**Hand-over note: mobile surgical laser for heart work**

The customer is a small specialist builder of medical lasers. It sells to hospitals through dealers, whose technicians service the equipment on site with hand tools. It wants a mobile CO2 surgical laser on castors, with a hand-guided mirror arm, a screen and a foot switch. Expect 150 a year. This is a premium product: cost matters less than beam quality and reliability.

What it must do:
- Put at least 40 J into the tissue within 50 ms: one pulse per press of the foot switch, timed to the quiet part of the heartbeat. The surgeon must see beforehand where it will land.
- Reach at least 1.8 m from where the arm leaves the cart.
- Carry handpieces from nothing to 113 g. When let go, the arm must stay up, and must not drift on a floor 5° out of level.
- Survive a 20 N pull at the handpiece with the arm at the end of its travel.

Where it lives:
- Arm aside, the cart may take up 750 mm across and 900 mm deep. Parked, it must pass a 2.1 m high door.
- One person moves it, so 170 kg at most.
- Staff lean on the top and haul on whatever it is pushed by: allow 200 N by hand.
- It plugs into a 115 V, 20 A hospital outlet and may draw 1,800 W.
- It is wiped with disinfectant between patients.
- IEC 60601-1 and IEC 60601-2-22 apply, including the 10° tilt test in the transport position.

The shop has two limits. Its mill cannot machine along work as long as 800 mm, and it can pay for injection moulds only up to about 400 mm.

The designer's answer:

**What the pulse and the hand ask for**

40 J in 50 ms is 800 W at the tissue. The beam will meet nine mirrors at 99.5% each, which pass 0.995⁹ = 96%, and some lenses. I design the source for 1,000 W. The mechanical cases are 200 N by hand on the cart, 20 N on the arm at its stop, and the arm's own balance.

**1. The laser stands upright in a tower**

A sealed slab laser of this power is 900 mm long over its end flanges, and its mirror adjusters add more. Lying down it would not fit a cart 900 mm deep. Upright, it needs a tower of only 163 × 180 mm, which also lifts the arm's shoulder to 1,935 mm, above the table.

**2. Discharge and resonator**

Two water-cooled aluminium slabs, 44 × 810 mm and 1.5 mm apart, give 356 cm². At 3 W/cm² that is 1,069 W. Copper mirrors of 908 and 757 mm radius form a confocal pair; half their sum, 832.5 mm, sets their spacing. Each mirror stands on a post in a 1 mm web of its flange, so it tilts from outside without a moving seal.

**3. A capacitor bank supplies the pulse**

The RF amplifier draws 230 A at 48 V, or 11 kW. Taken directly, that is 96 A from a 115 V outlet. Four capacitors hold 1.32 F and sag 230 × 0.05 / 1.32 = 8.7 V during a pulse. A 1,500 W supply recharges them. At its full 31 A the cart would draw 1,620 / 0.85 = 1,906 W, so it is set to 25 A, and gives back a pulse's 11.5 C in 0.46 s. When the bank contactor drops, a 2 ohm resistor takes the bank from 48 to 5 V in 6 s.

**4. One spine carries laser, optics and arm**

If the arm stood on the cabinet's sheet metal, every push would move the beam. A 100 × 20 mm aluminium bar runs from the base plate to 1,829 mm and is also bolted at the top plate. The laser, optical plate, steering mirrors and arm head all bolt to it. A 20 × 35 mm rib stiffens the upper part.

**5. Seven mirrors, seven joints**

Ordinary glass fibre does not pass 10.6 µm, so the beam travels in air. Three joints place the tip and two aim it. Two more keep the wrist from locking when axes line up. Each joint turns about the beam, and a 45° mirror sends it along the next axis. The links are 1,300 and 690 mm, in high-modulus carbon tube of 40 × 2 and 22 × 1.5 mm. Sag at the elbow is estimated at 0.7 to 1 mm.

The bore is 18 mm at the shoulder and 13 mm at the elbow and wrist, for a beam 6 to 7 mm wide.

**6. A sliding counterweight balances the arm**

A spring balances one load well, but handpieces vary. A weight of about 62 N on a rack balances at every shoulder angle to within 0.8 N m, since its centre lies 14 mm off the rail's line, and keeps the arm's weight close to the tower. A 113 g handpiece hanging at the elbow adds 0.113 × 9.81 × 1.3 = 1.44 N m, so the weight moves out 1.44 / 62 = 23 mm. Travel is 135 mm. The price is about 6 kg.

**7. What holds each axis**

No arm joint has a motor.

| Axis | Needed | Given |
|---|---|---|
| Swivel | 10 kg, 130 mm off axis, 5° slope: 1.1 N m | 2 pads × 210 N × 0.3 × 15 mm = 1.9 N m |
| Shoulder | forearm stretched or folded, with handpiece: about 3.1 N m, and 3.9 with the arm low | 5 pads: 4.7 N m; four at 180 N would give only 3.2 |
| Elbow and wrist (5) | to stay up when let go: about 3.1 N m at the elbow, less at the wrist | bearing drag only |
| Counterweight | 62 N | about 110 N, plus a lock screw |
| Screen tilt | about 2 kg, 145 mm up, 30°: 1.4 N m | about 3 N m |

Swivel and shoulder each run on a preloaded pair of 25 × 47 × 12 mm angular contact bearings. The small joints use pairs of 17 × 23 × 4 mm, with centres 26 mm apart at the elbow and 6 mm at the wrist.

A hardened 8 mm pin, 35 mm from the shoulder's axis, runs in a slot and ends the 85° travel, with the arm 17° above level. At 30° the weight would clear the tower cap by only about 4 mm, which can crush a finger; at 17° it keeps 25 mm from the cap and the neck. A 20 N pull at the handpiece's tip, 2.14 m out, is 43 N m, or 1.23 kN on the pin.

**8. Nothing fires by accident**

Key, emergency stop, cover switch and room interlock share one loop with both contactors and the shutter solenoid. The shutter springs shut. Its 12 mm blade covers the 10 mm beam stop and turns the beam into a test detector. A timing board takes the ECG signal and allows one pulse per press. A red diode, joined to the beam before the arm, shows the spot.

**9. A cart for leaning and pushing**

The frame is welded steel on four braked castors. The rear pair stands at 600 mm, behind the tower's axis at 570 mm. The formed plastic deck has a 2 mm aluminium liner on twelve standoffs, because plastic alone would sag under a hand. The raised part before the screen has a liner of its own, on four more. The push rail's three posts sit in steel sockets under the deck, so the deck carries none of the pull.

**Bought parts**

Castors, bearings, carbon tubes, all optics but the shutter's mirrored blade, supplies, capacitors, RF amplifier, pump, radiator, fan, ECG unit, computer, touch panel, switches and foot switch are bought.

**Cables and hoses**

Mains enters low at the front, and each cabinet panel has its own earth lead. Coolant runs in 8 mm hose with push-in couplings; a drained tray lies under the tank, the pump and the radiator's ports. A coiled lead and a 4 mm purge hose loop from the tower to the upper tube, with slack round the elbow. They limit the endless joints to about one turn.

**How 150 a year gets made**

- *Frame:* laser-cut plate and sawn sections, drilled in jigs, welded and powder-coated.
- *Panels:* laser-cut and bent sheet on rivet nuts. Every laser-cut edge, the frame's too, is rounded before painting, since it can cut a hand.
- *Deck, skirt, foot-switch holder, drip tray:* vacuum-formed ABS. The first three are too large for the moulds we can pay for, and the tray is too simple to need one. All have 3° draft.
- *Screen shells and tower cap:* injection-moulded, for their bosses. The largest is 350 mm.
- *Arm and optics mounts:* turned and milled 6061, with bearing seats finished in one chucking. The slanted purge hole in the lens unit starts on a milled flat, since a drill dislikes a slope.
- *Long parts:* the slabs are 810 mm of extrusion, too long for the mill, so the faces that guide the beam are fly-cut and polished outside. Holes are drilled in a jig and a router cuts the port lead-ins. These are needed because the O-ring stands 5.6 + 2 × 1.5 = 8.6 mm across and the port is 8 mm. The laser housing (860 mm) and the spine (1,644 mm) need only holes and faced ends, no milling along them.

**Assembly and service**

1. Weld and coat the frame; fit castors and skirt.
2. Bolt in the spine, then supplies, capacitors, cooler, amplifier and shelf.
3. Lower in the sealed laser; fit deck, push rail, optics and arm head.
4. Fit tower covers, screen and panels.
5. Mount the swivel, shoulder, balance rail, upper tube, elbow, forearm and wrist in turn.
6. With the tower covers off again, align the mirrors from the steering pair outward; set the balance; calibrate the pulse; refit the covers and seal the gap under them with silicone.

Panels and tower covers come off with M4 screws; the right-hand tower cover also needs the arm's rest peg taken out. The silicone under the tower covers is cut first and renewed afterwards. The steering and shoulder mirrors have hand knobs.

**Check against the brief**

| Target | Verdict |
|---|---|
| 40 J in 50 ms | 1,000 W × 96% × 50 ms = 48 J before losses in lenses and combiner, and before the bank's 18% sag, which may bring it under 40 J. What the amplifier gives at 39 V has to be worked out, and the bank enlarged if that is too little; then to be tested |
| One timed pulse, visible aim | provided; timing to be tested |
| Reach 1.8 m | met: 1,990 mm, shoulder to wrist |
| Stays up, 0 to 113 g | met by calculation for the upper arm in its worst pose, 4.7 against 3.9 N m; missed for the forearm, which swings down to hang and can come down on the patient. The elbow and wrist, too slim for pads, need light friction bands round their knuckles, which the surgeon will feel; what holds each band has to be worked out, and its grip tested |
| No drift at 5° | swivel met by calculation, 1.9 against 1.1 N m; friction to be tested. Missed for elbow and wrist until they have their friction bands |
| 20 N at the stop | pin is ample, at 1.23 kN / 50 mm² = 25 MPa in shear; the M4 screws beside it hold by friction, and the swivel's bearings see up to 56 N m: both to be tested. The thin bearings take 20 N × 0.84 m / 26 mm = 0.65 kN each at the elbow and 20 N × 0.2 m / 6 mm = 0.67 kN at the wrist: to be checked against their static rating, and set wider apart if that is exceeded |
| 750 × 900 mm | met: 694 with castors and their pedals swung out, 781 deep. The parked elbow stands outside this |
| 2.1 m door | missed: the guard on the balance rail's end stands at 2,213 mm. A spine and tower 130 mm shorter bring it to 2,083; the laser then needs room lower down, the rest peg must hold the upper tube further back, or it strikes the deck's rear edge, and the parked forearm must be clipped up, clear of the floor |
| 170 kg | 154 kg by the sum of pieces, without cables and hoses. Weigh the first unit |
| 115 V, 20 A, 1,800 W | met by calculation: supply and transformer lose about 15%, and with charging limited to 25 A the draw is (1,620 − 6 × 48) / 0.85 = 1,567 W, or 13.6 A; to be measured |
| 200 N by hand | rail posts met, at most 200 N × 94 mm / 300 mm³ = 63 MPa, at the middle one, where 6061-T6 yields at about 240; deck to be tested, and with it the raised part before the screen |
| 10° tilt | to be tested. With wheels turned inward and the mass 80 mm off centre, its centre may stand (213 − 80) / tan 10° = 754 mm up; where it does stand must be worked out first |
| Wiping | to be tested: silicone closes the 0.5 mm gap under the tower covers, and the laser-cut edges are rounded. The 1 mm seams between the two covers and under the tower cap are still open and need sealing too. Some disinfectants craze ABS, so the buyer has to name those in use |
| IEC standards | to be tested |
| Cost | not costed |

One more weak spot remains: some screw lengths are close, and have to be checked against the depth of their holes.

The model that follows has neither the friction bands nor the shorter tower yet. Both hold up its release, and so do the screw lengths and the sums still open above.

design.py (build123d, millimetres) builds the pieces and their assembly, and ends with product, the parts list, where each made piece names the folder of its shop programs. Its other words: bodies: what moves as one, the first standing still; joins: how the copies of a body hold; joints: a tree, each at 0 in the pose drawn; stops: copies that meet at the end of a range; couples: gears, screws, belts and cables; cables: drawn only; order: each copy with the way it comes from, and how far; show: about six seconds of the product at work; bends: pressed aside as the other moves; yearly: how many are made in a year; spec: the ratings, loads, sizes and flows of such a product; drives: what moves each axis; tools: tool points with their payload. Part 1 of 5:

FILE: design.py
"""Mobile pulsed CO2 surgical laser: a cabinet on castors, a tower with the slab laser, and a balanced seven-mirror arm."""

import math

from build123d import *


# ---------------------------------------------------------------- frame
WIDTH = 540
DEPTH = 640
MIDDLE = DEPTH / 2
PANEL = 1.5  # side, rear and tower covers
PLATE = 5  # frame plates
BASE_Z, TOP_Z = 180, 1004  # undersides of the base and top plates
FLOOR_Z, FRAME_TOP = BASE_Z + PLATE, TOP_Z + PLATE
NUT_HEAD = 1
POST_FACE = PANEL + NUT_HEAD
BASE_W, FRAME_W, FRAME_D = 568, 524, DEPTH - 2 * POST_FACE
POST_W, POST_D, TUBE_WALL, TUBE_R = 70, 20, 2, 3
POST_X = (FRAME_W - POST_W) / 2
SIDE_RAIL, SHELF_Z = 20, 640  # the lower two rails stiffen the base over the castors
RAIL_SOCKET, RAIL_BOLT_Y, SOCKET_PLAY = (30, 40), 32, 1
CASTOR_D, CASTOR_W, CASTOR_H, CASTOR_TRAIL = 100, 30, 150, 32
CASTOR_X, CASTOR_Y, CASTOR_TURN = 245, (85, 600), 130  # the rear pair stands behind the tower's weight
CASTORS = [(x, y) for y in CASTOR_Y for x in (-CASTOR_X, CASTOR_X)]

# ---------------------------------------------------------------- cabinet skin
SHELL, FORM_DRAFT, BOSS_ROOT = 3, 3, 1  # wall, draft and inside corners of the plastic covers
SKIRT_W, SKIRT_Z, SKIRT_TOP, SKIRT_DRAFT = 600, 175, 228, FORM_DRAFT
SKIRT_BOW, SKIRT_BOW_R, SKIRT_CORNER, SKIRT_EDGE = 62, 800, 40, 9
SKIRT_SCREWS = [(x, y) for x in (-274, 274) for y in (140, DEPTH - 140)]
BUMPER_Z, BUMPER_T, BUMPER_H, BUMPER_END = 211, 8, 12, 20
PANEL_Z, PANEL_TOP, FLARE = 229, 1008, 1.2  # the side panels lean out by FLARE degrees
DOOR_W, DOOR_T, DOOR_TOP, SEAM = 432, 3, 925, 2
SIDE_BEND = 6
SIDE_SCREW_X, DOOR_SCREW_X = 248, 202
SIDE_SCREW_Z, DOOR_SCREW_Z, STRIP_SCREW_Z, COOLER_SCREW_Z = (260, 974), (252, 880), (938, 996), (440, 740)
VENT_W, VENT_D, VENT_PITCH, VENT_FIELDS = 357, 3.8, 9, ((280, 368), (822, 908))
HOLDER_W, HOLDER_D, HOLDER_EDGE = 344, 55, 6
HOLDER_Z = (332, 368, 818, 841)  # bottom of the arch, ends of the straight sides, top of the arch
WINDOW_W, WINDOW_Z, SCOOP_W, SCOOP = 264, (428, 753), 186, 13
CHIN_R, CHIN_OUT, CHIN_Z = 420, 20, 488
INTAKE_W, INTAKE_H, INTAKE_Z = 232, 296, 591
GRILLE_W, GRILLE_H, GRILLE_T, GRILLE_D, GRILLE_PITCH = 256, 316, 1, 6, 8
GRILLE_SCREWS = [(x, INTAKE_Z + z) for x in (-123, 123) for z in (-140, 140)]
PEG_X, PEG_OUT, PEG_D, PEG_H, PEG_HOLE = 65, 34, 14, 76, 10
PEDAL_W = 2 * PEG_X + PEG_D + 12  # the foot switch's guard goes over both pegs
GLAND_AT = (-150, 253)
BREAKER_AT, KEY_AT, ECG_AT, START_AT, INTERLOCK_AT, STOP_AT = (-174, 975), (-138, 975), (60, 981), (94, 981), (130, 981), (175, 975)
BREAKER_CUT = (28.5, 22)  # cut-out of a 31 x 25 rocker
PEDAL_SOCKET_AT = (120, 300)
EARTH_AT = [(x, 42) for x in (-130, -170, -210, 20, 55, 90)]  # a screw for the cord's earth alone, and one for each panel's lead
STUD_AT, DOOR_STUD_AT, REAR_STUD_AT, SIDE_STUD_AT = (-160, 942), (130, 253), (-60, 300), (80, -720)  # earth studs
DECK_TOP, PLINTH_TOP, DECK_LAP, DECK_CORNER, DECK_EDGE = 1072, 1082, 2, 14, 7
PLINTH_W, PLINTH_D, PLINTH_SLOPE = 276, 300, 35
LINER_T, LINER_IN = 2, 15
DECK_PROPS = [(side * x, y) for side in (-1, 1) for x, y in ((240, 70), (150, 208), (240, 330), (240, 600))] + [(110, 460), (60, 614)]
DECK_PROP_L = DECK_TOP - SHELL - LINER_T - FRAME_TOP
PLINTH_LINER = (226, 15, 188)  # width, front and back of the liner under the raised part before the screen
PLINTH_PROPS = [(side * x, y) for side in (-1, 1) for x, y in ((80, 50), (70, 182))]
PLINTH_PROP_L = PLINTH_TOP - SHELL - LINER_T - FRAME_TOP
RAIL_D, RAIL_WALL, RAIL_R, RAIL_ARC, RAIL_TILT = 34, 2, 520, 24.5, 45  # each of the push rail's two grips
WAIST_D, WAIST_L, RAIL_SPIGOT = 26, 40, (RAIL_D - 2 * RAIL_WALL - 0.3, 6)
RAIL_Y, RAIL_Z, RAIL_POST_D, RAIL_POST_ANGLE = -62, 1061, 20, 21
RAIL_SAG = RAIL_R * (1 - math.cos(math.radians(RAIL_POST_ANGLE)))
RAIL_POSTS = [(0, RAIL_Y, RAIL_Z)] + [
    (side * (WAIST_L / 2 + RAIL_R * math.sin(math.radians(RAIL_POST_ANGLE))), RAIL_Y + RAIL_SAG * math.cos(math.radians(RAIL_TILT)),
     RAIL_Z - RAIL_SAG * math.sin(math.radians(RAIL_TILT)))
    for side in (-1, 1)
]
RAIL_POST_END = RAIL_BOLT_Y + RAIL_SOCKET[1] / 2

# ---------------------------------------------------------------- screen
SCREEN_W, SCREEN_H, SCREEN_CORNER, BEZEL_D, BACK_D, MOULD_DRAFT = 350, 245, 7, 14, 31, 1.5
VIEW_W, VIEW_H, VIEW_UP = 248, 166, 4
SCREEN_BOSSES = [(x, y) for x in (-155, 155) for y in (-100, 100)]
HINGE_Y, HINGE_Z, HINGE_GAP, TILT = 208, 1127, 23, 30
SCREEN_OUT = 9  # the shells' parting lies this far before the hinge
FOOT_W, FOOT_R, FOOT_PLATE, FOOT_SCREW_X, CABLE_WAY = 124, 21, (250, 120, 3), 35, 16
FOOT_H = HINGE_Z - PLINTH_TOP - FOOT_PLATE[2]
PLATE_SCREWS = [(x, -35) for x in (-90, 90)]
EAR_W, EAR_R, EAR_TAB, EAR_TOP, FRICTION_T = 64, 22, 8, 85, 1
EAR_X = FOOT_W / 2 + FRICTION_T
EAR_SCREWS = [(EAR_X + x, 65) for x in (14, EAR_W - 14)]  # along and above the hinge
PIVOT_L, DISCS_H, TILT_PIN_R, TILT_PIN, PILLAR_D = 25, 3, 16.5, (6, 16), 30
RIB_X, RIB_T, RIB_H = (66, 90, 122), 1.8, 12  # they take the ears' load into the back

# ---------------------------------------------------------------- tower
BEAM_X, BEAM_Y = -80, 570  # the swivel's axis
SPINE_W, SPINE_T, SPINE_Y, SPINE_TOP = 100, 20, 505, 1829
SPINE_BACK, SPINE_MID = SPINE_Y + SPINE_T, SPINE_Y + SPINE_T / 2
SPINE_BOLTS, TAB_H = (-25, 25), 50
TOWER_X, TOWER_Y, TOWER_TOP, TOWER_SEAM, TOWER_BEND = (-171.5, -8.5), (450, 630), 1698, -24, 3
TOWER_SCREW_Z = (1110, 1560)
TOWER_WAY = ((-162, -18), (486, 620))  # opening in the deck and top plate
DECK_SCREWS = [(-150, 468), (-30, 468)]
CAP_Z, CAP_TOP = 1699, 1860
CAP_ROWS = [  # height, left, right, front, back, corner
    (CAP_Z, -172, -8, 449.5, 630.5, 8),
    (1738, -170, -9, 452, 629.5, 9),
    (1775, -165, -10, 457, 628.5, 10),
    (1808, -156, -11, 467, 627.5, 11),
    (1836, -145, -12, 482, 626.5, 12),
    (CAP_TOP, -134, -13, 502, 625.5, 12),
]
CAP_SCREWS = [(BEAM_X + x, 518) for x in (-38, 38)]
HEAD_T, HEAD_D = 20, 114  # the plate on the spine's top
HEAD_TOP = SPINE_TOP + HEAD_T
TOWER_RIB, TOWER_RIB_Z, RIB_BOLT_Z = (20, 35), (1200, 1795), range(1217, 1795, 140)  # keeps the swivel in line with the laser as the arm swings
HEAD_DOWELS = (-10, 10)
REST_D, REST_BASE, REST_THREAD = 18, 10, 12  # the peg stands off on its lock nut
REST_BLOCK, REST_BOLTS = (TOWER_X[1] - PANEL - BEAM_X - SPINE_W / 2, 50, 30), (-8, 8)  # takes the peg's load to the spine
PROP_X, PROP_Z, PROP_L, PAD_L = -45, (1200, 1540), 53, 18  # behind the cover's free edges
PURGE_AT, LEAD_AT, HOOK_AT = (545, 1658), (520, 1596), (520, 1434)
PARK_AT = (30, 420)  # where the barrel is stowed on the deck

# ---------------------------------------------------------------- laser and optics
BEAM_OFF = -18  # the beam, 7.5 wide, leaves beside the shorter mirror
LASER_X, LASER_Z, LASER_L, LASER_W, LASER_WALL = -98, 470, 860, 80, 12
FLANGE_T, FLANGE_BOLT, FLANGE_SCREW = 20, 22, 34.5
SEAL_PATH, SEAL_R, SEAL_GROOVE, SEAL_DEPTH = 65, 7, 2.8, 1.5  # for a 2 mm O-ring
SLAB_W, SLAB_T, SLAB_L, SLAB_GAP, SLAB_PLUG = 44, 16, 810, 1.5, 3  # 356 cm2 of discharge at 3 W/cm2 give 1 kW
SLAB_Y = (SLAB_T + SLAB_GAP) / 2
CHANNEL, CHANNEL_X, CROSSOVER = (13, 8.5), 8.5, (8, 14)  # the coolant rises in one channel and comes back in the other
WATER_Z, STEM_D, SEAL_T = (-380, -356), 8, 1.5  # from the laser's middle; both ports are at the foot, so that the slabs grow freely upward
LEAD_IN_L, LEAD_IN_ANGLE, LEAD_IN_R = 1.5, 20, 0.3  # each port's lead-in for its O-ring, with rounded edges (ISO 3601-2)
LEAD_IN_D = STEM_D + 2 * LEAD_IN_L * math.tan(math.radians(LEAD_IN_ANGLE))
RF_Z, CERAMIC_Z, GAP_SPACER_Z, CERAMIC_T, CERAMIC_PLAY = 18, (-260, 260), (-397, 0, 397), 12, 0.4
COIL_Z, COIL_LUG = (-200, 200), 0.5  # four coils of 72 nH resonate the slabs' 210 pF at 81 MHz, and even out the voltage along them
COIL_THREAD = 4.3  # the coil screws' holes stop short of the coolant channels
MIRROR_D, MIRROR_T, REAR_RADIUS, OUTPUT_RADIUS = 48, 14, 908, 757  # a confocal pair that magnifies 1.2 times
RESONATOR_X, OUTPUT_EDGE = 2, -16.5  # its axis from the slabs' middle, and the cut edge from its axis
FLEXURE_X, FLEXURE_POST, FLEXURE_D, FLEXURE_WEB = 12, 18, 34, 1  # each mirror stands on a post in a thin web of its flange, which tilts 3 mrad each way
YOKE_T, YOKE_GAP, TILT_PCD, VERY_FINE = 5, 1.6, 44, 0.25
MIRROR_SCREWS, FILL_AT = [(0, -6), (0, 6)], (-20, 20)
WINDOW_D, WINDOW_T, WINDOW_SEAT, WINDOW_GLAND = 20, 3, 9, (18.4, 1.15)  # for a 1.5 mm O-ring
MATCH_BOX, MATCH_WALL, MATCH_SCREW, LID_T = (60, 96, 30), 8, 43, 2
LID_SCREWS = [(x, y) for x in (-18, 18) for y in (-MATCH_SCREW, MATCH_SCREW)]
TERMINAL_OUT, STRAP_T, TRIMMER_FEET = 13.5, 1, 22  # the trimmers stand on the two terminals and on the strap
OPTICS_X = LASER_X + BEAM_OFF
BENCH_Z, BENCH_T, BENCH_X, BENCH_D, BENCH_STOP = 1488, 12, (-92, 30), 70, 10
# Two cylinder lenses, f -25 and f 75, make the flat beam round: it is 6 to 7 wide all along the arm. Each cell turns, and the lower one slides to collimate.
SHAPING_T, SHAPING_GAP, SHAPING_SEAT, SHAPING_BORE = 2.5, 54, 3.5, 11
SHAPER_D, SHAPER_L, SHAPER_SPIGOT, CELL_D, CELL_SCREW_Z = 22, 72, (18, 7.5), 16, -60
CELL_TOP = SHAPER_SPIGOT[1] - SHAPING_GAP
CELL_L = BENCH_Z + CELL_TOP - (LASER_Z + LASER_L + FLANGE_T) - 3
BLOCK_X, BLOCK_W, BLOCK_H, APERTURE, COMBINER_Z = (-32, 22), 40, 76, 12, 44
BLOCK_SCREWS = [(-24, 13), (15, -13)]
BLADE, BLADE_L, SHUTTER_Z, SHUTTER_STROKE = 12, 27, 7, 10  # shut, the blade overlaps the beam's stop all round
SHUTTER_WAY = SHUTTER_Z + BLADE / 2 + 0.3
SOLENOID_X, SOLENOID_HOLES = -55, (-7.5, 7.5)
SENSORS, SENSOR = [(SOLENOID_X - 19 - x, -18) for x in (0, SHUTTER_STROKE)], (6, 19, 10)  # they see the plunger's tail, shut and open
DIODE, DIODE_HOLDER, DIODE_SCREW_Z = (11, 30), (22, 36), (9, 29)  # two rings of three screws shift and tilt the aiming beam
STEER_Z, STEER_STEP, STEER_BORE, STEER_BACK = 1655, BEAM_X - OPTICS_X, 14, LASER_W / 2  # two adjustable mirrors lay the beam on the swivel's axis
STEER_BOLTS, COMBINER_SHIFT = [(-4, -12), (40, 12)], 1  # the combiner sets the beam aside by so much
BEAM_TUBE_D, BEAM_TUBE_WALL, BEAM_TUBE_SEAT = 22, 1, 4

# ---------------------------------------------------------------- supplies and cooling
SHELF_Y, SHELF_T, SHELF_LIP = (150, 440), 2, 18
SHELF_SCREWS = [(x * (FRAME_W - SIDE_RAIL) / 2, y) for x in (-1, 1) for y in (185, 405)]
UNITS = {  # place, case, and the tapped M4 holes in its base
    "Charging supply": ((55, 450), (130, 280, 85), [(x, y) for x in (-45, 45) for y in (-115, 115)]),
    "Line filter": ((75, 245), (110, 55, 45), [(-40, 0), (40, 0)]),
    "Bank fuse": ((190, 55), (96, 40, 40), [(-36, 0), (36, 0)]),
    "Bank contactor": ((85, 110), (70, 60, 80), [(-25, 0), (25, 0)]),
    "Dump resistor": ((85, 175), (100, 40, 26), [(-40, 0), (40, 0)]),
    "Coolant tank": ((-158, 190), (140, 110, 190), [(-50, 0), (50, 0)]),
    "Coolant pump": ((-45, 180), (80, 130, 90), [(0, -45), (0, 45)]),
    "Computer": ((-135, 230), (180, 120, 50), [(-70, 0), (70, 0)]),
    "Control supply": ((-120, 365), (215, 115, 30), [(x, y) for x in (-75, 75) for y in (-25, 25)]),
    "Contactor": ((30, 375), (45, 75, 80), [(0, -28), (0, 28)]),
    "ECG unit": ((165, 385), (120, 70, 35), [(-45, 0), (45, 0)]),
    "Purge pump": ((195, 240), (50, 100, 60), [(0, -35), (0, 35)]),
}
ON_BASE, IN_TRAY, ON_SHELF = list(UNITS)[:5], list(UNITS)[5:7], list(UNITS)[7:]
TRAY_AT, TRAY, TRAY_T, DRAIN_AT, DRAIN_D = (-116, 162), (248, 192, 25), 2, (-110, 95), 12  # under tank, pump and the radiator's ports; it drains through the base
HOSE, PURGE_HOSE = 8, 4  # outside; all ports are push-in couplings of these sizes
TRANSFORMER_AT, TRANSFORMER_D, TRANSFORMER_H = (-140, 375), 200, 100
CAPACITOR_X, CAPACITOR_Y, CAPACITOR_D, CAPACITOR_H, TERMINAL_X = 190, (140, 250, 360, 470), 100, 230, 16
BUS_W, BUS_T, LUG_Y, LUG_T, LUG_DROP = 20, 3, 72, 3, (20, 27)
BUS_Z, BUS_POSTS, BUS_POST_L, BUS_COVER_T = FLOOR_Z + CAPACITOR_H + 6, (195, 415), 15, 2
AMPLIFIER, AMPLIFIER_Z = (200, 190, 60), 895
AMPLIFIER_SCREWS = [(x, z) for x in (-35, 35) for z in (-65, 65)]
RADIATOR, RADIATOR_SCREW, FAN, FAN_T, FAN_PITCH = (260, 300, 45), (122, 130), 200, 50, 170
BOARD_AT, BOARD, BOARD_T, BOARD_UP = (65, 240), (180, 130), 1.6, 8
BOARD_HOLES = [(x, y) for x in (-85, 0, 85) for y in (-60, 60)]
BOARD_PLUGS = {
    **{name: (-62 + 25 * k, 55) for k, name in enumerate(("supply", "contactor", "amplifier", "shutter", "optics", "ecg"))},
    **{name: (x, -55) for name, x in (("computer", -50), ("start", -12), ("foot switch", 12), ("stop loop", 32), ("pumps", 58))},
}
SWITCH_AT = (252, 820)  # cover switch, on the rear right post; the side panel presses it in

# ---------------------------------------------------------------- arm
SHOULDER_Z, SHOULDER_OUT, UPPER_ARM, KNUCKLE_STEP, FOREARM = 1935, 126, 1300, 47, 690
POSE = dict(swivel=-52, shoulder=22, upper_roll=212, elbow=168, forearm_roll=144, wrist_1=-128, wrist_2=168)
LIFT = 85  # from parked to 17 degrees above level, where the weight still keeps 25 from the tower's cap and neck
NECK_D, NECK_TOP, NECK_PCD = 100, 1892, 76
BIG_BEARING = (25, 47, 12)  # 7005, in pairs back to back
BIG_BORE, BIG_PILOT, BIG_PCD, ARM_THREAD = 18, 26, 42, 32
BIG_HALF, BIG_FACE, BIG_MIRROR, BIG_CAP = 25, 28, (25.4, 6), (44, 48, 6)
BIG_CAP_SPIGOT, BIG_PILOT_H, CAP_FLOAT, CAP_PIVOT = (27.94, 2), 2.5, 0.5, (17.5, 0)
BIG_CAP_SCREWS, ADJUSTERS, ADJUSTER_D, ADJUSTER_H = [(6, -19), (6, 19)], [(-11, -14), (-11, 14)], 18, 22
CAP_SHOULDER, CAP_SPRING, CAP_SPRING_FREE = (4, 10), (6.4, 0.8, 7), 10  # shoulder screws; their springs' diameter, wire, and fitted and free length
BIG_FLANGE_D, BIG_FLANGE_END, BIG_SHOULDER_D, BIG_SEAT = 55, 42, 30, 62  # along the beam from the first mirror
BIG_SEAT_END = BIG_SEAT + 2 * BIG_BEARING[2]
BIG_NUT, INNER_ROOM, SHIM = (30, 6), 37, 0.5  # the shim is chosen to nip the outer rings by 0.03
CHEEK_R, CHEEK_T, CHEEK_SUNK, STOP_R, STOP_D = 44, 6, 2.3, 35, 8
HUB_D, HUB_FLANGE_D, HUB_FLANGE_T, HUB_START = 60, 84, 8, BIG_FLANGE_END + CHEEK_T + 0.5
# Friction pads under disc springs: at 210 N each they give the swivel 1.9 N m and the shoulder 4.7 N m; at 110 N each they hold the carriage with 110 N
DRAG_D, DRAG_PAD, DRAG_STACK, SLIDE_STACK, DRAG_PLUG = 9, 3.2, 3.6, 4.2, (10, 8)
SWIVEL_DRAGS, SWIVEL_DRAG_Z, HUB_DRAGS, HUB_DRAG_Z = (70, 110), 34, (0, 60, 120, 240, 300), 55
HUB_SCREWS = [(x, y) for x in (-10, 10) for y in (-31, 31)]
BAR_W, BAR_T, BAR_END, BAR_TAIL, RAIL_GROOVE = 36, 12, 287, 62, 1.5  # the balance rail
GUARD, GUARD_W, GUARD_T, GUARD_SCREWS = (-120, 134), 40, 5, (-9, 9)
CARRIAGE_R, CARRIAGE_Y, CARRIAGE_TOP, BACK_T, SLIDE_PLAY = (48, 152), (-26, 62), 142, 8, 0.1
CARRIAGE_SCREWS = [(x, y) for x in (-138, -63) for y in (-22, 50)]
CARRIAGE_DRAGS = [(-106, -3), (-84, -3)]
LOCK_AT, LOCK_L = (-64, 8), 16  # a thumb screw in the carriage's back locks the setting
BALANCE = BAR_END - CARRIAGE_R[1]
WEIGHT, WEIGHT_AT, WEIGHT_SCREWS = (45, 35, 168), (-106, 2), (-12, 12)  # run out 90 it balances the bare arm, and at 113 a handpiece too
MODULE, TEETH, RACK_GAPS, BACKLASH = 1, 18, range(-3, 47), 0.1
PINION_AT = (-98, BAR_W / 2 - MODULE + MODULE * TEETH / 2)
KNOB_D, KNOB_H, PINION_ROOM = 50, 20, MODULE * (TEETH + 4)
UPPER_D, FORE_D = 40, 22
UPPER_WALL, FORE_WALL, TUBE_BOND, BOND = 2, 1.5, 0.05, 0.1  # high-modulus carbon tubes: level and loaded, the elbow sags 0.7 to 1
UPPER_SLEEVE_D, UPPER_SLEEVE_END, UPPER_START = 45, 135, 75
ELBOW_SLEEVE, ELBOW_LAP, FORE_START, FORE_SLEEVE_END, WRIST_SLEEVE = 54, 40, 25, 52, 24
KNUCKLE_D, KNUCKLE_FLAT, KNUCKLE_MOUTH, KNUCKLE_BORE = 30, 11.5, 15, 13
BEARING, SPACER, SEAT, RING_NUT = (17, 23, 4), 2, 20, (19.4, 3)  # 6703
ELBOW_SPREAD, PRELOAD = 20, 0.08  # the elbow's bearings stand so much wider apart; each inner spacer is so much shorter than its outer
SEAT_END, ELBOW_STEP = SEAT + 2 * BEARING[2] + SPACER, KNUCKLE_STEP + ELBOW_SPREAD
COLLAR_FLATS, COLLAR_GAP = 27, 0.4
UPPER_L = UPPER_ARM - ELBOW_STEP - ELBOW_SLEEVE - UPPER_START
FORE_L = FOREARM - KNUCKLE_STEP - FORE_START
PORT, COLLAR_THREAD, FINE = 16, 25, 0.5  # M16 x 0.5 and M25 x 0.5
MIRROR, MIRROR_SEAT, CAP_D, CAP_T, CAP_SCREW = (19, 3), 21, 29.5, 2.5, 12.4
MIRROR_FLOAT = 0.3  # each cap stands on three fine screws that tilt it, and two screws pull it down
LENS_D, LENS_STOP, LENS_SEAT, LENS_UNIT_D, LENS_UNIT_END, PURGE_Z, PURGE_ANGLE = 12.7, 11.7, 30, 26, 38, 34, 60
BARREL_L, VENT_AT = 108, 92  # the 125 mm lens has its focus 6 beyond the face, inside the tissue
BARREL_MOUTH, BARREL_MOUTH_L = 11, 21  # the bore is wider behind the lens, to clear the beam
FORE_CLIPS, WHITE_CLIP, UPPER_SADDLE, SADDLE_SIDE, CLIP_EYE = (103, 505), 452, UPPER_ARM - 89, 120, 8
UPPER_TIES = [(142, 50), (640, 55), (985, 95), (1150, 95)]  # along the tube, and round it
CLIP_T, CLIP_W, CLIP_FOOT, CLIP_GRIP, CLIP_MOUTH, CLIP_LIP = 0.8, 16, 4.3, 0.2, 55, 35  # spring clips for transport
PARK_ON, STOW_ON, STOW_SIDE, STOW_T = 325, 974, 60, 8  # along and round the upper tube: the peg's clip, and behind the tube the forearm's

PITCH = {2: 0.4, 3: 0.5, 4: 0.7, 5: 0.8, 6: 1.0, 8: 1.25, 12: 1.75}
CLEAR = {2: 2.4, 3: 3.4, 4: 4.5, 5: 5.5, 6: 6.6, 8: 9, 12: 13.5}
STUD_ENDS = {8: (14, 6.2, 2.5), 12: (20, 9.4, 3.5)}  # length, and the relief's diameter and width
HEAD = {2: 3.8, 3: 5.5, 4: 7, 5: 8.5, 6: 10, 8: 13}
RIVET_NUTS = {3: (5, 8, 0.8, 6.9, 3.7), 4: (6, 9, NUT_HEAD, 7.7, 4.5)}  # hole, head and its height, depth as set, thread
CLINCH_HOLE = 5.4  # M4
DOWEL_GRIP, SPANNER_SLOT = 0.02, (2, 0.8)
UP, DOWN = (Align.CENTER, Align.CENTER, Align.MIN), (Align.CENTER, Align.CENTER, Align.MAX)
ROOT2 = math.sqrt(2)
MIRROR_BACK, OUTLET = Rot(0, -45, 0), Rot(0, 90, 0)  # a knuckle's mirror lies at its origin: the beam comes along z and leaves along x


# ================================================================ features
def facing(origin, normal, x_dir=None):
    """A place whose z points out of the face."""
    return Location(Plane(origin, x_dir=x_dir, z_dir=normal))


def bore(d, depth):
    """A blind hole down from each current location."""
    Cylinder(d / 2, depth, align=DOWN, mode=Mode.SUBTRACT)


def tapped(d, depth, fine=None):
    """A blind metric thread, with the core hole that the tap needs under it."""
    pitch = fine or PITCH[d]
    bore(d, depth)
    bore(d - pitch, depth + 2 * pitch)


def reamed(d, depth):
    """A blind dowel hole; the drill goes deeper than the reamer."""
    bore(d, depth)
    bore(round(d - 0.2, 1), depth + 1)


def counterbored(d, depth, sunk=None):
    """A clearance hole for a socket cap screw whose head lies sunk."""
    bore(CLEAR[d], depth)
    bore(HEAD[d] + 1, sunk or d + 0.5)


def countersunk(d, depth):
    """A clearance hole for an ISO 10642 head."""
    bore(CLEAR[d], depth)
    Cone(CLEAR[d] / 2, 1.12 * d, 1.12 * d - CLEAR[d] / 2, align=DOWN, mode=Mode.SUBTRACT)


def slab(x, y, z, mode=Mode.ADD):
    """A block between two x, two y and two z."""
    with Locations((x[0], y[0], z[0])):
        Box(x[1] - x[0], y[1] - y[0], z[1] - z[0], align=Align.MIN, mode=mode)


def spanner_slot(top):
    slab(span(100), span(SPANNER_SLOT[0]), (top - SPANNER_SLOT[1], top), Mode.SUBTRACT)


def push_in(hose, length):
    """A push-in coupling up from each current location."""
    Cylinder(hose / 2 + 3, length, align=UP)
    with Locations((0, 0, length)):
        bore(hose, 8)


def mirror_seat():
    """For a big mirror at each current location: the cap's spigot, and its two shoulder screws."""
    with Locations(MIRROR_BACK * Pos(0, 0, BIG_MIRROR[1] - CAP_FLOAT)):
        bore(28, BIG_MIRROR[1])
        with Locations(*BIG_CAP_SCREWS):
            tapped(3, 9)


def span(width, about=0):
    return about - width / 2, about + width / 2


def on_circle(pcd, count=4, start=45):
    return [(pcd / 2 * math.cos(math.radians(start + 360 * k / count)), pcd / 2 * math.sin(math.radians(start + 360 * k / count))) for k in range(count)]


def rounded(x, y, radius):
    """A rectangle between two x and two y, with round corners."""
    with BuildSketch() as sketch:
        with Locations((sum(x) / 2, sum(y) / 2)):
            RectangleRounded(x[1] - x[0], y[1] - y[0], radius)
    return sketch.sketch


def half_section(*corners):
    """The half section of a turned piece, from corners (diameter, z) or (diameter, z, chamfer)."""
    spots, points = [Vector(c[0] / 2, 0, c[1]) for c in corners], []
    for k, (corner, spot) in enumerate(zip(corners, spots)):
        neighbours = spots[k - 1], spots[(k + 1) % len(spots)]
        points += [spot + (other - spot).normalized() * corner[2] for other in neighbours] if len(corner) > 2 else [spot]
    return Face(Wire.make_polygon(points))


def ring_section(inside, outside, height, edge=0.2):
    return half_section((inside, 0, edge), (outside, 0, edge), (outside, height, edge), (inside, height, edge))


def staggered(width, z, d, pitch):
    """The holes of a perforated field, at 60 degrees."""
    step = pitch * math.sin(math.radians(60))
    across, rows = int((width - d) / pitch) + 1, int((z[1] - z[0] - d) / step) + 1
    return [((i - (across - 1 - j % 2) / 2) * pitch, sum(z) / 2 + (j - (rows - 1) / 2) * step) for j in range(rows) for i in range(across - j % 2)]


def perforated(sketch, d, spots):
    face = sketch.face()
    return Face(face.outer_wire(), [*face.inner_wires(), *(Wire.make_circle(d / 2, Plane((x, y, 0))) for x, y in spots)])


def unit_holes(names):
    return [(UNITS[name][0][0] + x, UNITS[name][0][1] + y) for name in names for x, y in UNITS[name][2]]


# ================================================================ welded frame
def make_base_plate():
    with BuildPart() as plate:
        extrude(rounded(span(BASE_W), span(FRAME_D, MIDDLE), 10), PLATE)
        with Locations(*unit_holes(ON_BASE + IN_TRAY)):
            Hole(CLEAR[4] / 2)
        with Locations(DRAIN_AT):
            Hole(DRAIN_D / 2 + 2)
        with Locations(TRANSFORMER_AT, *[(BEAM_X + x, SPINE_MID) for x in SPINE_BOLTS]):
            Hole(CLEAR[8] / 2)
        with Locations(*CASTORS):  # the castor bosses' spigots
            Hole(20.4 / 2)
        with Locations(*[(CAPACITOR_X, y) for y in CAPACITOR_Y]):  # M12 capacitor studs
            Hole(13 / 2)
        with Locations(*SKIRT_SCREWS, *EARTH_AT):  # M4
            Hole(4 / 2)
    return plate.part


def make_castor_boss():
    height = BASE_Z - CASTOR_H
    with BuildPart() as boss:  # M12 for the castor's stem
        revolve(half_section((12, 0, 0.5), (40, 0, 1), (40, height), (20, height), (20, height + 4, 0.5), (12, height + 4, 0.5)))
    return boss.part


def box_section(w, h, wall=TUBE_WALL, radius=TUBE_R):
    with BuildSketch() as section:
        RectangleRounded(w, h, radius)
        if radius > wall:
            RectangleRounded(w - 2 * wall, h - 2 * wall, radius - wall, mode=Mode.SUBTRACT)
        else:
            Rectangle(w - 2 * wall, h - 2 * wall, mode=Mode.SUBTRACT)
    return section.sketch


def make_post():
    """Drilled for rivet nuts through both walls, so that one post serves all four corners."""
    holes = [(SIDE_SCREW_X, z) for z in SIDE_SCREW_Z] + [(DOOR_SCREW_X, z) for z in DOOR_SCREW_Z + STRIP_SCREW_Z + COOLER_SCREW_Z]
    with BuildPart() as post:
        extrude(box_section(POST_W, POST_D), TOP_Z - FLOOR_Z)
        with Locations(*[facing((x - POST_X, -POST_D / 2, z - FLOOR_Z), (0, -1, 0)) for x, z in holes]):
            bore(RIVET_NUTS[4][0], POST_D)
        with Locations(*[facing((SWITCH_AT[0] - POST_X, -POST_D / 2, SWITCH_AT[1] + z - FLOOR_Z), (0, -1, 0)) for z in (-11, 11)]):
            bore(RIVET_NUTS[3][0], POST_D)
    return post.part


def make_side_rail():
    with BuildPart() as rail:
        extrude(Plane.XZ * box_section(SIDE_RAIL, SIDE_RAIL), FRAME_D / 2 - POST_D, both=True)
        with Locations(*[(0, y - MIDDLE, SIDE_RAIL / 2) for x, y in SHELF_SCREWS if x > 0]):
            bore(RIVET_NUTS[4][0], TUBE_WALL)
    return rail.part


def make_top_plate():
    with BuildPart() as plate:
        with BuildSketch():
            add(rounded(span(FRAME_W), span(FRAME_D, MIDDLE), TUBE_R))
            for x, y in ((span(444), (RAIL_POST_END + 8, HINGE_Y - 35)), (span(430), (HINGE_Y + 35, 445)), ((15, 215), (475, 600))):  # service openings
                add(rounded(x, y, 20), mode=Mode.SUBTRACT)
            add(rounded(TOWER_WAY[0], (SPINE_Y, TOWER_WAY[1][1]), 5), mode=Mode.SUBTRACT)
            with Locations((0, HINGE_Y)):  # the screen's cable
                Circle(15, mode=Mode.SUBTRACT)
        extrude(amount=PLATE)
        with Locations(*DECK_SCREWS, *DECK_PROPS, *PLINTH_PROPS):  # M4
            Hole(4 / 2)
        with Locations(*[(x, RAIL_BOLT_Y) for x, _, _ in RAIL_POSTS]):
            Hole(CLEAR[8] / 2)
        with Locations((-FOOT_SCREW_X, HINGE_Y), (FOOT_SCREW_X, HINGE_Y)):
            Hole(CLEAR[6] / 2)
    return plate.part


def rail_socket(height):
    """A bolt from under the top plate pulls the post down into the bore."""
    with BuildPart() as socket:
        Box(*RAIL_SOCKET, round(height) + RAIL_SOCKET[0] / 2, align=UP)
        with Locations(facing((0, -RAIL_SOCKET[1] / 2, height + SOCKET_PLAY / 2), (0, -1, 0))):
            bore(RAIL_POST_D + SOCKET_PLAY, RAIL_SOCKET[1])
        with Locations(facing((0, 0, 0), (0, 0, -1))):
            bore(CLEAR[8], height)
    return socket.part


def make_rail_socket_middle():
    return rail_socket(RAIL_POSTS[0][2] - FRAME_TOP)


def make_rail_socket_end():
    return rail_socket(RAIL_POSTS[1][2] - FRAME_TOP)


def make_spine_tab():
    with BuildPart() as tab:
        extrude(rounded(span(SPINE_W), (0, TAB_H), 2), PLATE)
        with Locations(*[(x, TAB_H - 18) for x in SPINE_BOLTS]):
            Hole(CLEAR[8] / 2)
    return tab.part


def make_shelf():
    depth, middle = SHELF_Y[1] - SHELF_Y[0], sum(SHELF_Y) / 2
    with BuildPart() as shelf:
        with BuildSketch(Plane.YZ):
            with Locations((middle, SHELF_LIP)):
                RectangleRounded(depth, 2 * SHELF_LIP, 2 * SHELF_T)
                RectangleRounded(depth - 2 * SHELF_T, 2 * SHELF_LIP - 2 * SHELF_T, SHELF_T, mode=Mode.SUBTRACT)
        extrude(amount=FRAME_W / 2, both=True)
        split(bisect_by=Plane.XY.offset(SHELF_LIP), keep=Keep.BOTTOM)
        with Locations(*unit_holes(ON_SHELF), *SHELF_SCREWS):
            Hole(CLEAR[4] / 2)
        with Locations(*[(BOARD_AT[0] + x, BOARD_AT[1] + y) for x, y in BOARD_HOLES]):  # clinch standoffs
            Hole(4.2 / 2)
    return shelf.part


def make_cooler_plate():
    with BuildPart() as plate:
        with BuildSketch():
            add(rounded(span(DOOR_W), (COOLER_SCREW_Z[0] - 20, COOLER_SCREW_Z[1] + 20), 5))
            add(rounded(span(INTAKE_W - 8), span(INTAKE_H - 16, INTAKE_Z), 10), mode=Mode.SUBTRACT)
        extrude(amount=SHELF_T)
        with Locations(*COOLER_SCREWS, *RADIATOR_SCREWS):
            Hole(CLEAR[4] / 2)
    return plate.part


def make_bus_bar():
    """Insulated by its coat, but for the faces that carry current."""
    with BuildPart() as bar:
        extrude(rounded(span(BUS_W), (LUG_Y - 12, CAPACITOR_Y[-1] + 12), 3), BUS_T)
        with Locations(*[(0, y) for y in CAPACITOR_Y]):
            Hole(CLEAR[5] / 2)
        with Locations((0, LUG_Y)):
            Hole(CLEAR[8] / 2)
        with Locations(*[(0, y) for y in BUS_POSTS]):  # M4
            Hole(4 / 2)
    return bar.part


BUS_COVER_SCREWS = [(CAPACITOR_X + x, y) for x in (-TERMINAL_X, TERMINAL_X) for y in BUS_POSTS]


def make_bus_cover():
    with BuildPart() as cover:
        extrude(rounded(span(CAPACITOR_D - 10, CAPACITOR_X), (LUG_Y - 32, CAPACITOR_Y[-1] + 32), 8), BUS_COVER_T)
        with Locations(*BUS_COVER_SCREWS):
            Hole(CLEAR[4] / 2)
    return cover.part


def tray_body(wall=0, below=0):
    """The drip tray, upside down as it is formed."""
    grow = taper(below, FORM_DRAFT) - wall
    with BuildPart() as body:
        extrude(Pos(0, 0, -below) * rounded(span(TRAY[0] + 2 * grow), span(TRAY[1] + 2 * grow), 14 + grow), TRAY[2] - wall + below, taper=FORM_DRAFT)
        fillet(body.faces().sort_by(Axis.Z)[-1].edges(), 5 - wall)
    return body.part


def make_drip_tray():
    with BuildPart() as tray:
        add(tray_body())
        add(tray_body(TRAY_T, 1), mode=Mode.SUBTRACT)
        for d, spots in ((CLEAR[4], unit_holes(IN_TRAY)), (DRAIN_D, [DRAIN_AT])):
            with Locations(*[(x - TRAY_AT[0], TRAY_AT[1] - y, TRAY[2]) for x, y in spots]):
                bore(d, TRAY_T)
    return tray.part


COOLER_SCREWS = [(x, z) for x in (-DOOR_SCREW_X, DOOR_SCREW_X) for z in COOLER_SCREW_Z]
RADIATOR_SCREWS = [(x * RADIATOR_SCREW[0], INTAKE_Z + z * RADIATOR_SCREW[1]) for x in (-1, 1) for z in (-1, 1)]
DOOR_SCREWS = [(x, z) for x in (-DOOR_SCREW_X, DOOR_SCREW_X) for z in DOOR_SCREW_Z]
STRIP_SCREWS = [(x, z) for x in (-DOOR_SCREW_X, DOOR_SCREW_X) for z in STRIP_SCREW_Z]
REAR_SCREWS = [(x, z) for x in (-DOOR_SCREW_X, DOOR_SCREW_X) for z in (DOOR_SCREW_Z[0], STRIP_SCREW_Z[1])]


# ================================================================ cabinet skin
def taper(height, draft):
    return height * math.tan(math.radians(draft))


def skirt_body(wall=0, below=0):
    """The skirt's outside, or with a wall its inside; it may run on below the rim."""
    grow = taper(below, SKIRT_DRAFT) - wall
    with BuildPart() as body:
        with BuildSketch(Plane.XY.offset(-below)) as plan:
            Rectangle(SKIRT_W + 2 * grow, 2 * DEPTH)
            for side in (-1, 1):  # bowed front and back
                with Locations((0, side * (SKIRT_BOW_R - SKIRT_BOW - MIDDLE))):
                    Circle(SKIRT_BOW_R + grow, mode=Mode.INTERSECT)
            fillet(plan.vertices(), SKIRT_CORNER + grow)
        extrude(amount=SKIRT_TOP - SKIRT_Z - wall + below, taper=SKIRT_DRAFT)
        fillet(body.faces().sort_by(Axis.Z)[-1].edges(), SKIRT_EDGE - wall)
    return body.part


def skirt_opening():
    return rounded(span(FRAME_W + 4), span(DEPTH), 4)


def make_skirt():
    with BuildPart() as skirt:
        add(skirt_body())
        add(skirt_body(SHELL, 1), mode=Mode.SUBTRACT)
        extrude(skirt_opening(), SKIRT_TOP, mode=Mode.SUBTRACT)
        with Locations(*[(x, y - MIDDLE, SKIRT_TOP - SKIRT_Z) for x, y in SKIRT_SCREWS]):
            bore(CLEAR[4], SHELL + 1)
    return skirt.part


BUMPER_TURN = math.degrees(math.acos((SKIRT_W / 2 - SKIRT_CORNER) / (SKIRT_BOW_R - SKIRT_CORNER)))
BUMPER_RUN = (SKIRT_BOW_R - SKIRT_CORNER) * math.sin(math.radians(BUMPER_TURN)) - (SKIRT_BOW_R - SKIRT_BOW - MIDDLE)
BUMPER_R = SKIRT_CORNER - taper(BUMPER_Z - SKIRT_Z - BUMPER_H / 4, SKIRT_DRAFT) + BUMPER_T / 2 + 0.02


def bumper_path():
    """Along the skirt's side and round both corners, about the line between the corners' centres."""
    with BuildLine() as path:
        Line((BUMPER_R, -BUMPER_RUN), (BUMPER_R, BUMPER_RUN))
        for way in (-1, 1):
            corner = JernArc((BUMPER_R, way * BUMPER_RUN), (0, way), BUMPER_R, way * BUMPER_TURN)
            Line(corner @ 1, corner @ 1 + (corner % 1) * BUMPER_END)
    return path.wire()


def make_bumper():
    with BuildPart() as strip:
        path = bumper_path()
        with BuildSketch(Plane(path @ 0, x_dir=(0, 0, 1), z_dir=path % 0)):
            RectangleRounded(BUMPER_H, BUMPER_T, BUMPER_H / 4)
        sweep(path=path)
    return strip.part


LEAN = Pos(WIDTH / 2, 0, PANEL_TOP) * Rot(0, -FLARE, 0)


def make_side_panel_right():
    """A shallow U that wraps the posts; it leans out toward the skirt."""
    height = (PANEL_TOP - PANEL_Z) / math.cos(math.radians(FLARE))
    with BuildPart() as panel:
        with BuildSketch(Plane(LEAN)):
            add(rounded((-200, 0), (0, DEPTH), SIDE_BEND + PANEL))
            add(rounded((-200 + PANEL, -PANEL), (PANEL, DEPTH - PANEL), SIDE_BEND), mode=Mode.SUBTRACT)
        extrude(amount=-height + 1.5)
        split(bisect_by=Plane.YZ.offset(DOOR_W / 2 + SEAM))
        with Locations(facing((SIDE_SCREW_X, 0, SIDE_SCREW_Z[1]), (0, -1, 0)), *[facing((SIDE_SCREW_X, DEPTH, z), (0, 1, 0)) for z in SIDE_SCREW_Z]):
            bore(CLEAR[4], PANEL)
        with Locations(LEAN * facing((0, *SIDE_STUD_AT), (1, 0, 0))):  # earth stud
            bore(4, PANEL)
    return panel.part


def make_side_panel_left():
    with BuildPart() as panel:
        add(mirror(make_side_panel_right(), Plane.YZ, mode=Mode.PRIVATE))
    return panel.part


def intake():
    return rounded(span(INTAKE_W), span(INTAKE_H, INTAKE_Z), 6)


def make_front_panel():
    with BuildSketch() as outline:
        add(rounded(span(DOOR_W), (PANEL_Z, DOOR_TOP), 2))
        add(intake(), mode=Mode.SUBTRACT)
        with Locations(*DOOR_SCREWS):
            Circle(CLEAR[4] / 2, mode=Mode.SUBTRACT)
        with Locations(*GRILLE_SCREWS):
            Circle(CLINCH_HOLE / 2, mode=Mode.SUBTRACT)
        with Locations(DOOR_STUD_AT):  # earth stud
            Circle(4 / 2, mode=Mode.SUBTRACT)
        with Locations(GLAND_AT):  # M20 cord gland
            Circle(20.4 / 2, mode=Mode.SUBTRACT)
    with BuildPart() as panel:
        extrude(perforated(outline.sketch, VENT_D, [spot for z in VENT_FIELDS for spot in staggered(VENT_W, z, VENT_D, VENT_PITCH)]), DOOR_T, dir=(0, 0, 1), clean=False)
    return panel.part


def make_grille():
    with BuildSketch() as outline:
        add(rounded(span(GRILLE_W), span(GRILLE_H, INTAKE_Z), 5))
        with Locations(*GRILLE_SCREWS):
            Circle(CLEAR[4] / 2, mode=Mode.SUBTRACT)
    with BuildPart() as grille:
        extrude(perforated(outline.sketch, GRILLE_D, staggered(INTAKE_W, span(INTAKE_H + 6, INTAKE_Z), GRILLE_D, GRILLE_PITCH)), GRILLE_T, dir=(0, 0, 1), clean=False)
    return grille.part


def make_service_strip():
    with BuildPart() as strip:
        with BuildSketch():
            add(rounded(span(DOOR_W), (DOOR_TOP + SEAM, PANEL_TOP), 2))
            with Locations(BREAKER_AT):
                Rectangle(*BREAKER_CUT, mode=Mode.SUBTRACT)
        extrude(amount=PANEL)
        with Locations(KEY_AT, START_AT, STOP_AT, INTERLOCK_AT):  # 22 mm panel holes
            Hole(22.3 / 2)
        with Locations(ECG_AT):
            Hole(12.3 / 2)
        with Locations(*STRIP_SCREWS):
            Hole(CLEAR[4] / 2)
        with Locations(STUD_AT):  # the earth stud is clinched in flush
            Hole(4 / 2)
    return strip.part


def make_rear_panel():
    with BuildPart() as panel:
        with BuildSketch():
            add(rounded(span(DOOR_W), (PANEL_Z, PANEL_TOP), 2))
            with Locations((0, INTAKE_Z)), GridLocations(85, 14, 4, 18):  # air outlet
                SlotOverall(70, 6, mode=Mode.SUBTRACT)
        extrude(amount=PANEL)
        with Locations(*REAR_SCREWS):
            Hole(CLEAR[4] / 2)
        with Locations(PEDAL_SOCKET_AT):
            Hole(12.3 / 2)
        with Locations(REAR_STUD_AT):  # earth stud
            Hole(4 / 2)
    return panel.part


def holder_body(wall=0, below=0):
    """The foot switch's holder: an arched frame round a deep window, with a scoop and a bulging chin at the sill."""
    grow, (bottom, low, high, top), above = taper(below, FORM_DRAFT) - wall, HOLDER_Z, HOLDER_D + 2 * CHIN_OUT
    with BuildSketch() as outline:
        with BuildLine():
            lower = ThreePointArc((-HOLDER_W / 2, low), (0, bottom), (HOLDER_W / 2, low))
            upper = ThreePointArc((HOLDER_W / 2, high), (0, top), (-HOLDER_W / 2, high))
            Line(lower @ 1, upper @ 0)
            Line(upper @ 1, lower @ 0)
        make_face()
        fillet(outline.vertices(), 14)
        if grow:
            offset(amount=grow)
    with BuildSketch() as window:
        sill, head = WINDOW_Z
        Polygon((-WINDOW_W / 2, sill), (-SCOOP_W / 2 - SCOOP, sill), (-SCOOP_W / 2, sill - SCOOP), (SCOOP_W / 2, sill - SCOOP), (SCOOP_W / 2 + SCOOP, sill),
            (WINDOW_W / 2, sill), (WINDOW_W / 2, head), (-WINDOW_W / 2, head), align=None)
        fillet(window.vertices().filter_by(lambda v: abs(v.X) < WINDOW_W / 2 - 1), 18)
        fillet(window.vertices().filter_by(lambda v: abs(v.X) > WINDOW_W / 2 - 1), 6)
        offset(amount=wall + taper(above - SHELL, FORM_DRAFT))
    with BuildPart() as body:
        extrude(Pos(0, 0, -below) * outline.sketch, HOLDER_D - wall + below, dir=(0, 0, 1), taper=FORM_DRAFT)
        fillet(body.faces().sort_by(Axis.Z)[-1].edges(), HOLDER_EDGE - wall)
        with BuildPart():  # the chin
            with Locations(Location((0, CHIN_Z, HOLDER_D + CHIN_OUT - CHIN_R), (90, 0, 0)) * Rot(0, 0, -90)):
                Sphere(CHIN_R - wall)
            split(bisect_by=Plane.XY.offset(HOLDER_D - wall - 0.2))
        fillet(body.edges(Select.NEW), 80 + wall)
        extrude(Plane((0, 0, above), x_dir=(-1, 0, 0), z_dir=(0, 0, -1)) * window.sketch, above - SHELL + wall, taper=FORM_DRAFT, mode=Mode.SUBTRACT)
        fillet(body.edges(Select.NEW), 5 - wall)
        fillet(body.edges().filter_by(lambda e: abs(e.center().Z - SHELL + wall) < 0.01 and abs(e.center().Y - INTAKE_Z) < 200 and abs(e.center().X) < WINDOW_W / 2 + 5), 2 + wall)
    return body.part


SILL = Pos(0, WINDOW_Z[0] - SCOOP - taper(PEG_OUT - SHELL, FORM_DRAFT), PEG_OUT) * Rot(-90 + FORM_DRAFT, 0, 0)


def make_holder():
    with BuildPart() as holder:
        add(holder_body())
        add(holder_body(SHELL, 1), mode=Mode.SUBTRACT)
        split(bisect_by=Plane.XY)
        extrude(intake(), SHELL + 1, mode=Mode.SUBTRACT)
        with Locations(*[(x, z, SHELL) for x, z in GRILLE_SCREWS]):
            bore(CLEAR[4], SHELL)
        with Locations(*[SILL * Pos(x, 0, 1) for x in (-PEG_X, PEG_X)]):
            bore(PEG_HOLE, SHELL + 2)
    return holder.part


def make_peg():
    with BuildPart() as peg:
        revolve(half_section((0, -6), (PEG_HOLE - 0.1, -6, 0.5), (PEG_HOLE - 0.1, 0), (PEG_D, 0), (PEG_D, PEG_H - 9), (5, PEG_H), (0, PEG_H)))
    return peg.part

def deck_body(wall=0, below=0):
    """The deck, with the screen's plinth flush with its front."""
    grow, low, high = taper(below, FORM_DRAFT) - wall, DECK_TOP - FRAME_TOP - wall, PLINTH_TOP - FRAME_TOP - wall
    back = wall * math.tan(math.radians(PLINTH_SLOPE / 2))
    with BuildPart() as relief:
        slab(span(2 * WIDTH), span(2 * DEPTH, MIDDLE), (low, high + 1))
        extrude(Pos(0, 0, low) * rounded(span(PLINTH_W - 2 * back), (-100, PLINTH_D - back), 40 - back), high - low + 1, taper=90 - PLINTH_SLOPE, mode=Mode.SUBTRACT)
    with BuildPart() as body:
        plan = rounded(span(WIDTH + 2 * (DECK_LAP + grow)), span(DEPTH + 2 * (DECK_LAP + grow), MIDDLE), DECK_CORNER + grow)
        extrude(Pos(0, 0, -below) * plan, high + below, taper=FORM_DRAFT)
        add(relief.part, mode=Mode.SUBTRACT)
        fillet(body.edges().filter_by(lambda e: abs(e.center().Z - low) < 0.01 and abs(e.center().X) < PLINTH_W / 2 + 1 and 20 < e.center().Y < PLINTH_D + 1), 20 + wall)
        fillet(body.faces().sort_by(Axis.Z)[-1].edges().filter_by(lambda e: e.center().Y > 20), 20 - wall)
        fillet(body.edges().filter_by(lambda e: e.center().Z > low - 0.01 and not (abs(e.center().X) < WIDTH / 2 - 20 and 20 < e.center().Y < DEPTH - 20)), DECK_EDGE - wall)
    return body.part


def tower_way():
    return rounded(*TOWER_WAY, 5)


def make_deck():
    with BuildPart() as deck:
        add(deck_body())
        add(deck_body(SHELL, 1), mode=Mode.SUBTRACT)
        extrude(tower_way(), 100, mode=Mode.SUBTRACT)
        with Locations(*DECK_SCREWS, PARK_AT, *[(x, HINGE_Y + y) for x, y in PLATE_SCREWS]):
            Hole(CLEAR[4] / 2)
        with Locations((-FOOT_SCREW_X, HINGE_Y), (FOOT_SCREW_X, HINGE_Y)):
            Hole(CLEAR[6] / 2)
        with Locations((0, HINGE_Y)):
            Hole(CABLE_WAY / 2)
        with Locations(*[facing((x, -DECK_LAP, z - FRAME_TOP), (0, -1, 0)) for x, _, z in RAIL_POSTS]):
            bore(RAIL_POST_D + 1, 10)
    return deck.part


def make_deck_liner():
    """Notched for the plinth and the tower."""
    (left, right), (front, _) = TOWER_WAY
    with BuildPart() as liner:
        with BuildSketch():
            add(rounded(span(WIDTH - 2 * LINER_IN), span(DEPTH - 2 * LINER_IN, MIDDLE), 10))
            add(rounded(span(PLINTH_W - 2 * LINER_IN), (-PLINTH_D, PLINTH_D - LINER_IN), 25), mode=Mode.SUBTRACT)
            add(rounded((left - 3, right + 3), (front - 3, DEPTH), 5), mode=Mode.SUBTRACT)
        extrude(amount=LINER_T)
        with Locations(*DECK_SCREWS):
            Hole(CLEAR[4] / 2)
        with Locations(PARK_AT):  # clears the head of the stud's screw
            Hole(6)
    return liner.part


def make_plinth_liner():
    """Backs the raised part before the screen; the foot plate's small screws clamp it too."""
    width, front, back = PLINTH_LINER
    with BuildPart() as liner:
        extrude(rounded(span(width), (front, back), 10), LINER_T)
        with Locations(*[(x, HINGE_Y + y) for x, y in PLATE_SCREWS]):
            Hole(CLEAR[4] / 2)
    return liner.part


def rail_path(side):
    """One grip's arc from the waist outward, back and down to the deck's corner."""
    slant = Vector(0, math.cos(math.radians(RAIL_TILT)), -math.sin(math.radians(RAIL_TILT)))
    turns = [math.radians(RAIL_ARC * t) for t in (0, 0.5, 1)]
    return Edge.make_three_point_arc(*[Vector(side * (WAIST_L / 2 + RAIL_R * math.sin(turn)), 0, 0) + slant * RAIL_R * (1 - math.cos(turn)) for turn in turns])


def rail_hole(side, out):
    """Where the end post enters a grip, so far behind its axis."""
    x, y, z = RAIL_POSTS[2]
    return facing((side * x, y - RAIL_Y + out, z - RAIL_Z), (0, 1, 0))


def rail_grip(side):
    with BuildPart() as rail:
        path = rail_path(side)
        with BuildSketch(Plane(path @ 0, z_dir=path % 0)):
            Circle(RAIL_D / 2)
            Circle(RAIL_D / 2 - RAIL_WALL, mode=Mode.SUBTRACT)
        sweep(path=path)
        with Locations(rail_hole(side, RAIL_D)):
            bore(RAIL_POST_D + 0.2, RAIL_D)
    return rail.part


def make_push_rail():
    return rail_grip(1)


def make_push_rail_left():
    return rail_grip(-1)


def rail_waist_blank():
    (spigot, lap), half = RAIL_SPIGOT, WAIST_L / 2
    end = [(WAIST_D, half - 3), (RAIL_D, half - 3), (RAIL_D, half), (spigot, half), (spigot, half + lap, 1), (0, half + lap)]
    return half_section(*[(d, -z, *edge) for d, z, *edge in reversed(end)], *end)


def make_rail_waist():
    """Joins the two grips, and takes the middle post."""
    with BuildPart() as waist:
        revolve(rail_waist_blank())
        with Locations(facing((0, WAIST_D / 2, 0), (0, 1, 0))):
            bore(RAIL_POST_D + 0.2, WAIST_D / 2)
    return waist.part


MIDDLE_POST_L, END_POST_L = (math.floor(RAIL_POST_END - y) for _, y, _ in RAIL_POSTS[:2])


def rail_post_blank(length):
    return half_section((0, 0), (RAIL_POST_D, 0, 1), (RAIL_POST_D, length, 0.5), (0, length))


def rail_post(length):
    with BuildPart() as post:
        revolve(rail_post_blank(length))
        with Locations(facing((0, -RAIL_POST_D / 2, RAIL_POST_END - RAIL_BOLT_Y), (0, -1, 0))):  # M8
            bore(8, RAIL_POST_D)
    return post.part


def make_rail_post_middle():
    return rail_post(MIDDLE_POST_L)


def make_rail_post_end():
    return rail_post(END_POST_L)


def make_rail_cap():
    spigot, lap = RAIL_SPIGOT
    with BuildPart() as cap:
        revolve(half_section((0, -lap), (spigot, -lap, 1), (spigot, 0), (RAIL_D, 0), (RAIL_D, 20), (0, 20)))
        fillet(cap.edges().filter_by(GeomType.CIRCLE).sort_by(Axis.Z)[-1], 13)
    return cap.part


# ================================================================ screen
def make_screen_pillar():
    length = PLINTH_TOP - SHELL - FRAME_TOP
    with BuildPart() as pillar:
        revolve(half_section((0, 0), (PILLAR_D, 0, 0.5), (PILLAR_D, length, 0.5), (0, length)))
        with Locations(facing((0, 0, 0), (0, 0, -1)), (0, 0, length)):
            tapped(6, 15)
    return pillar.part


def make_foot_plate():
    with BuildPart() as plate:
        extrude(rounded(span(FOOT_PLATE[0]), span(FOOT_PLATE[1]), 45), FOOT_PLATE[2])
        Hole(CABLE_WAY)  # wide, so that the deck keeps the cable off its edge
        with Locations((-FOOT_SCREW_X, 0), (FOOT_SCREW_X, 0)):
            Hole(CLEAR[6] / 2)
        with Locations(*PLATE_SCREWS):
            Hole(CLEAR[4] / 2)
    return plate.part


def foot_outline():
    with BuildSketch() as outline:
        Circle(FOOT_R)
        Rectangle(2 * FOOT_R, FOOT_H, align=(Align.CENTER, Align.MAX))
    return outline.sketch


def arc_slot(radius, start, sweep_by, width):
    with BuildSketch() as slot:
        SlotArc(Edge.make_circle(radius, start_angle=start, end_angle=start + sweep_by), width)
    return slot.sketch


def tilt_slot():
    """Its ends stop the screen."""
    return arc_slot(TILT_PIN_R, 270 - TILT, TILT, TILT_PIN[0] + 0.05)


def cable_slot():
    """Open to the back, so that the cable follows the screen through its tilt"""
    return Plane.XZ * rounded((-CABLE_WAY / 2 - 1, 2 * FOOT_R), span(CABLE_WAY + 2), CABLE_WAY / 2)


def make_screen_foot():
    """The hinge lies along z; y is up and x points to the back."""
    with BuildPart() as foot:
        extrude(foot_outline(), FOOT_W / 2, both=True)
        with Locations(*[facing((0, 0, side * FOOT_W / 2), (0, 0, side)) for side in (-1, 1)]):
            tapped(6, 13)
        extrude(Pos(0, 0, FOOT_W / 2) * tilt_slot(), -5, mode=Mode.SUBTRACT)
        with Locations(facing((0, FOOT_R, 0), (0, 1, 0))):
            bore(CABLE_WAY, FOOT_R + FOOT_H)
        extrude(cable_slot(), FOOT_R, dir=(0, 1, 0), mode=Mode.SUBTRACT)
        with Locations(*[facing((0, FOOT_R, z), (0, 1, 0)) for z in (-FOOT_SCREW_X, FOOT_SCREW_X)]):
            counterbored(6, FOOT_R + FOOT_H, FOOT_R + FOOT_H - 22)
    return foot.part


def ear_outline():
    back = BACK_D - SCREEN_OUT
    with BuildSketch() as outline:
        Polygon((-EAR_R, -EAR_R), (back + EAR_TAB, -EAR_R), (back + EAR_TAB, EAR_TOP), (back, EAR_TOP), (back, EAR_R), (-EAR_R, EAR_R), align=None)
        fillet(outline.vertices().group_by(Axis.Y)[0], EAR_R - 2)
        fillet(outline.vertices().sort_by_distance((back, EAR_R))[0], 6.5)
        fillet(outline.vertices().sort_by_distance((back + EAR_TAB, EAR_TOP))[0], 5)
    return outline.sketch


def make_ear_right():
    with BuildPart() as ear:
        extrude(ear_outline(), EAR_W)
        with Locations((0, 0, EAR_W)):
            bore(8.05, EAR_W)
            bore(18, EAR_W - PIVOT_L + FRICTION_T + DISCS_H)
        with Locations(facing((0, -TILT_PIN_R, 0), (0, 0, -1))):  # the stop pin is pressed in
            reamed(TILT_PIN[0] - DOWEL_GRIP, TILT_PIN[1] - 5)
        with Locations(*[facing((BACK_D - SCREEN_OUT + EAR_TAB, y, x - EAR_X), (1, 0, 0)) for x, y in EAR_SCREWS]):  # M4
            bore(4, EAR_TAB)
    return ear.part
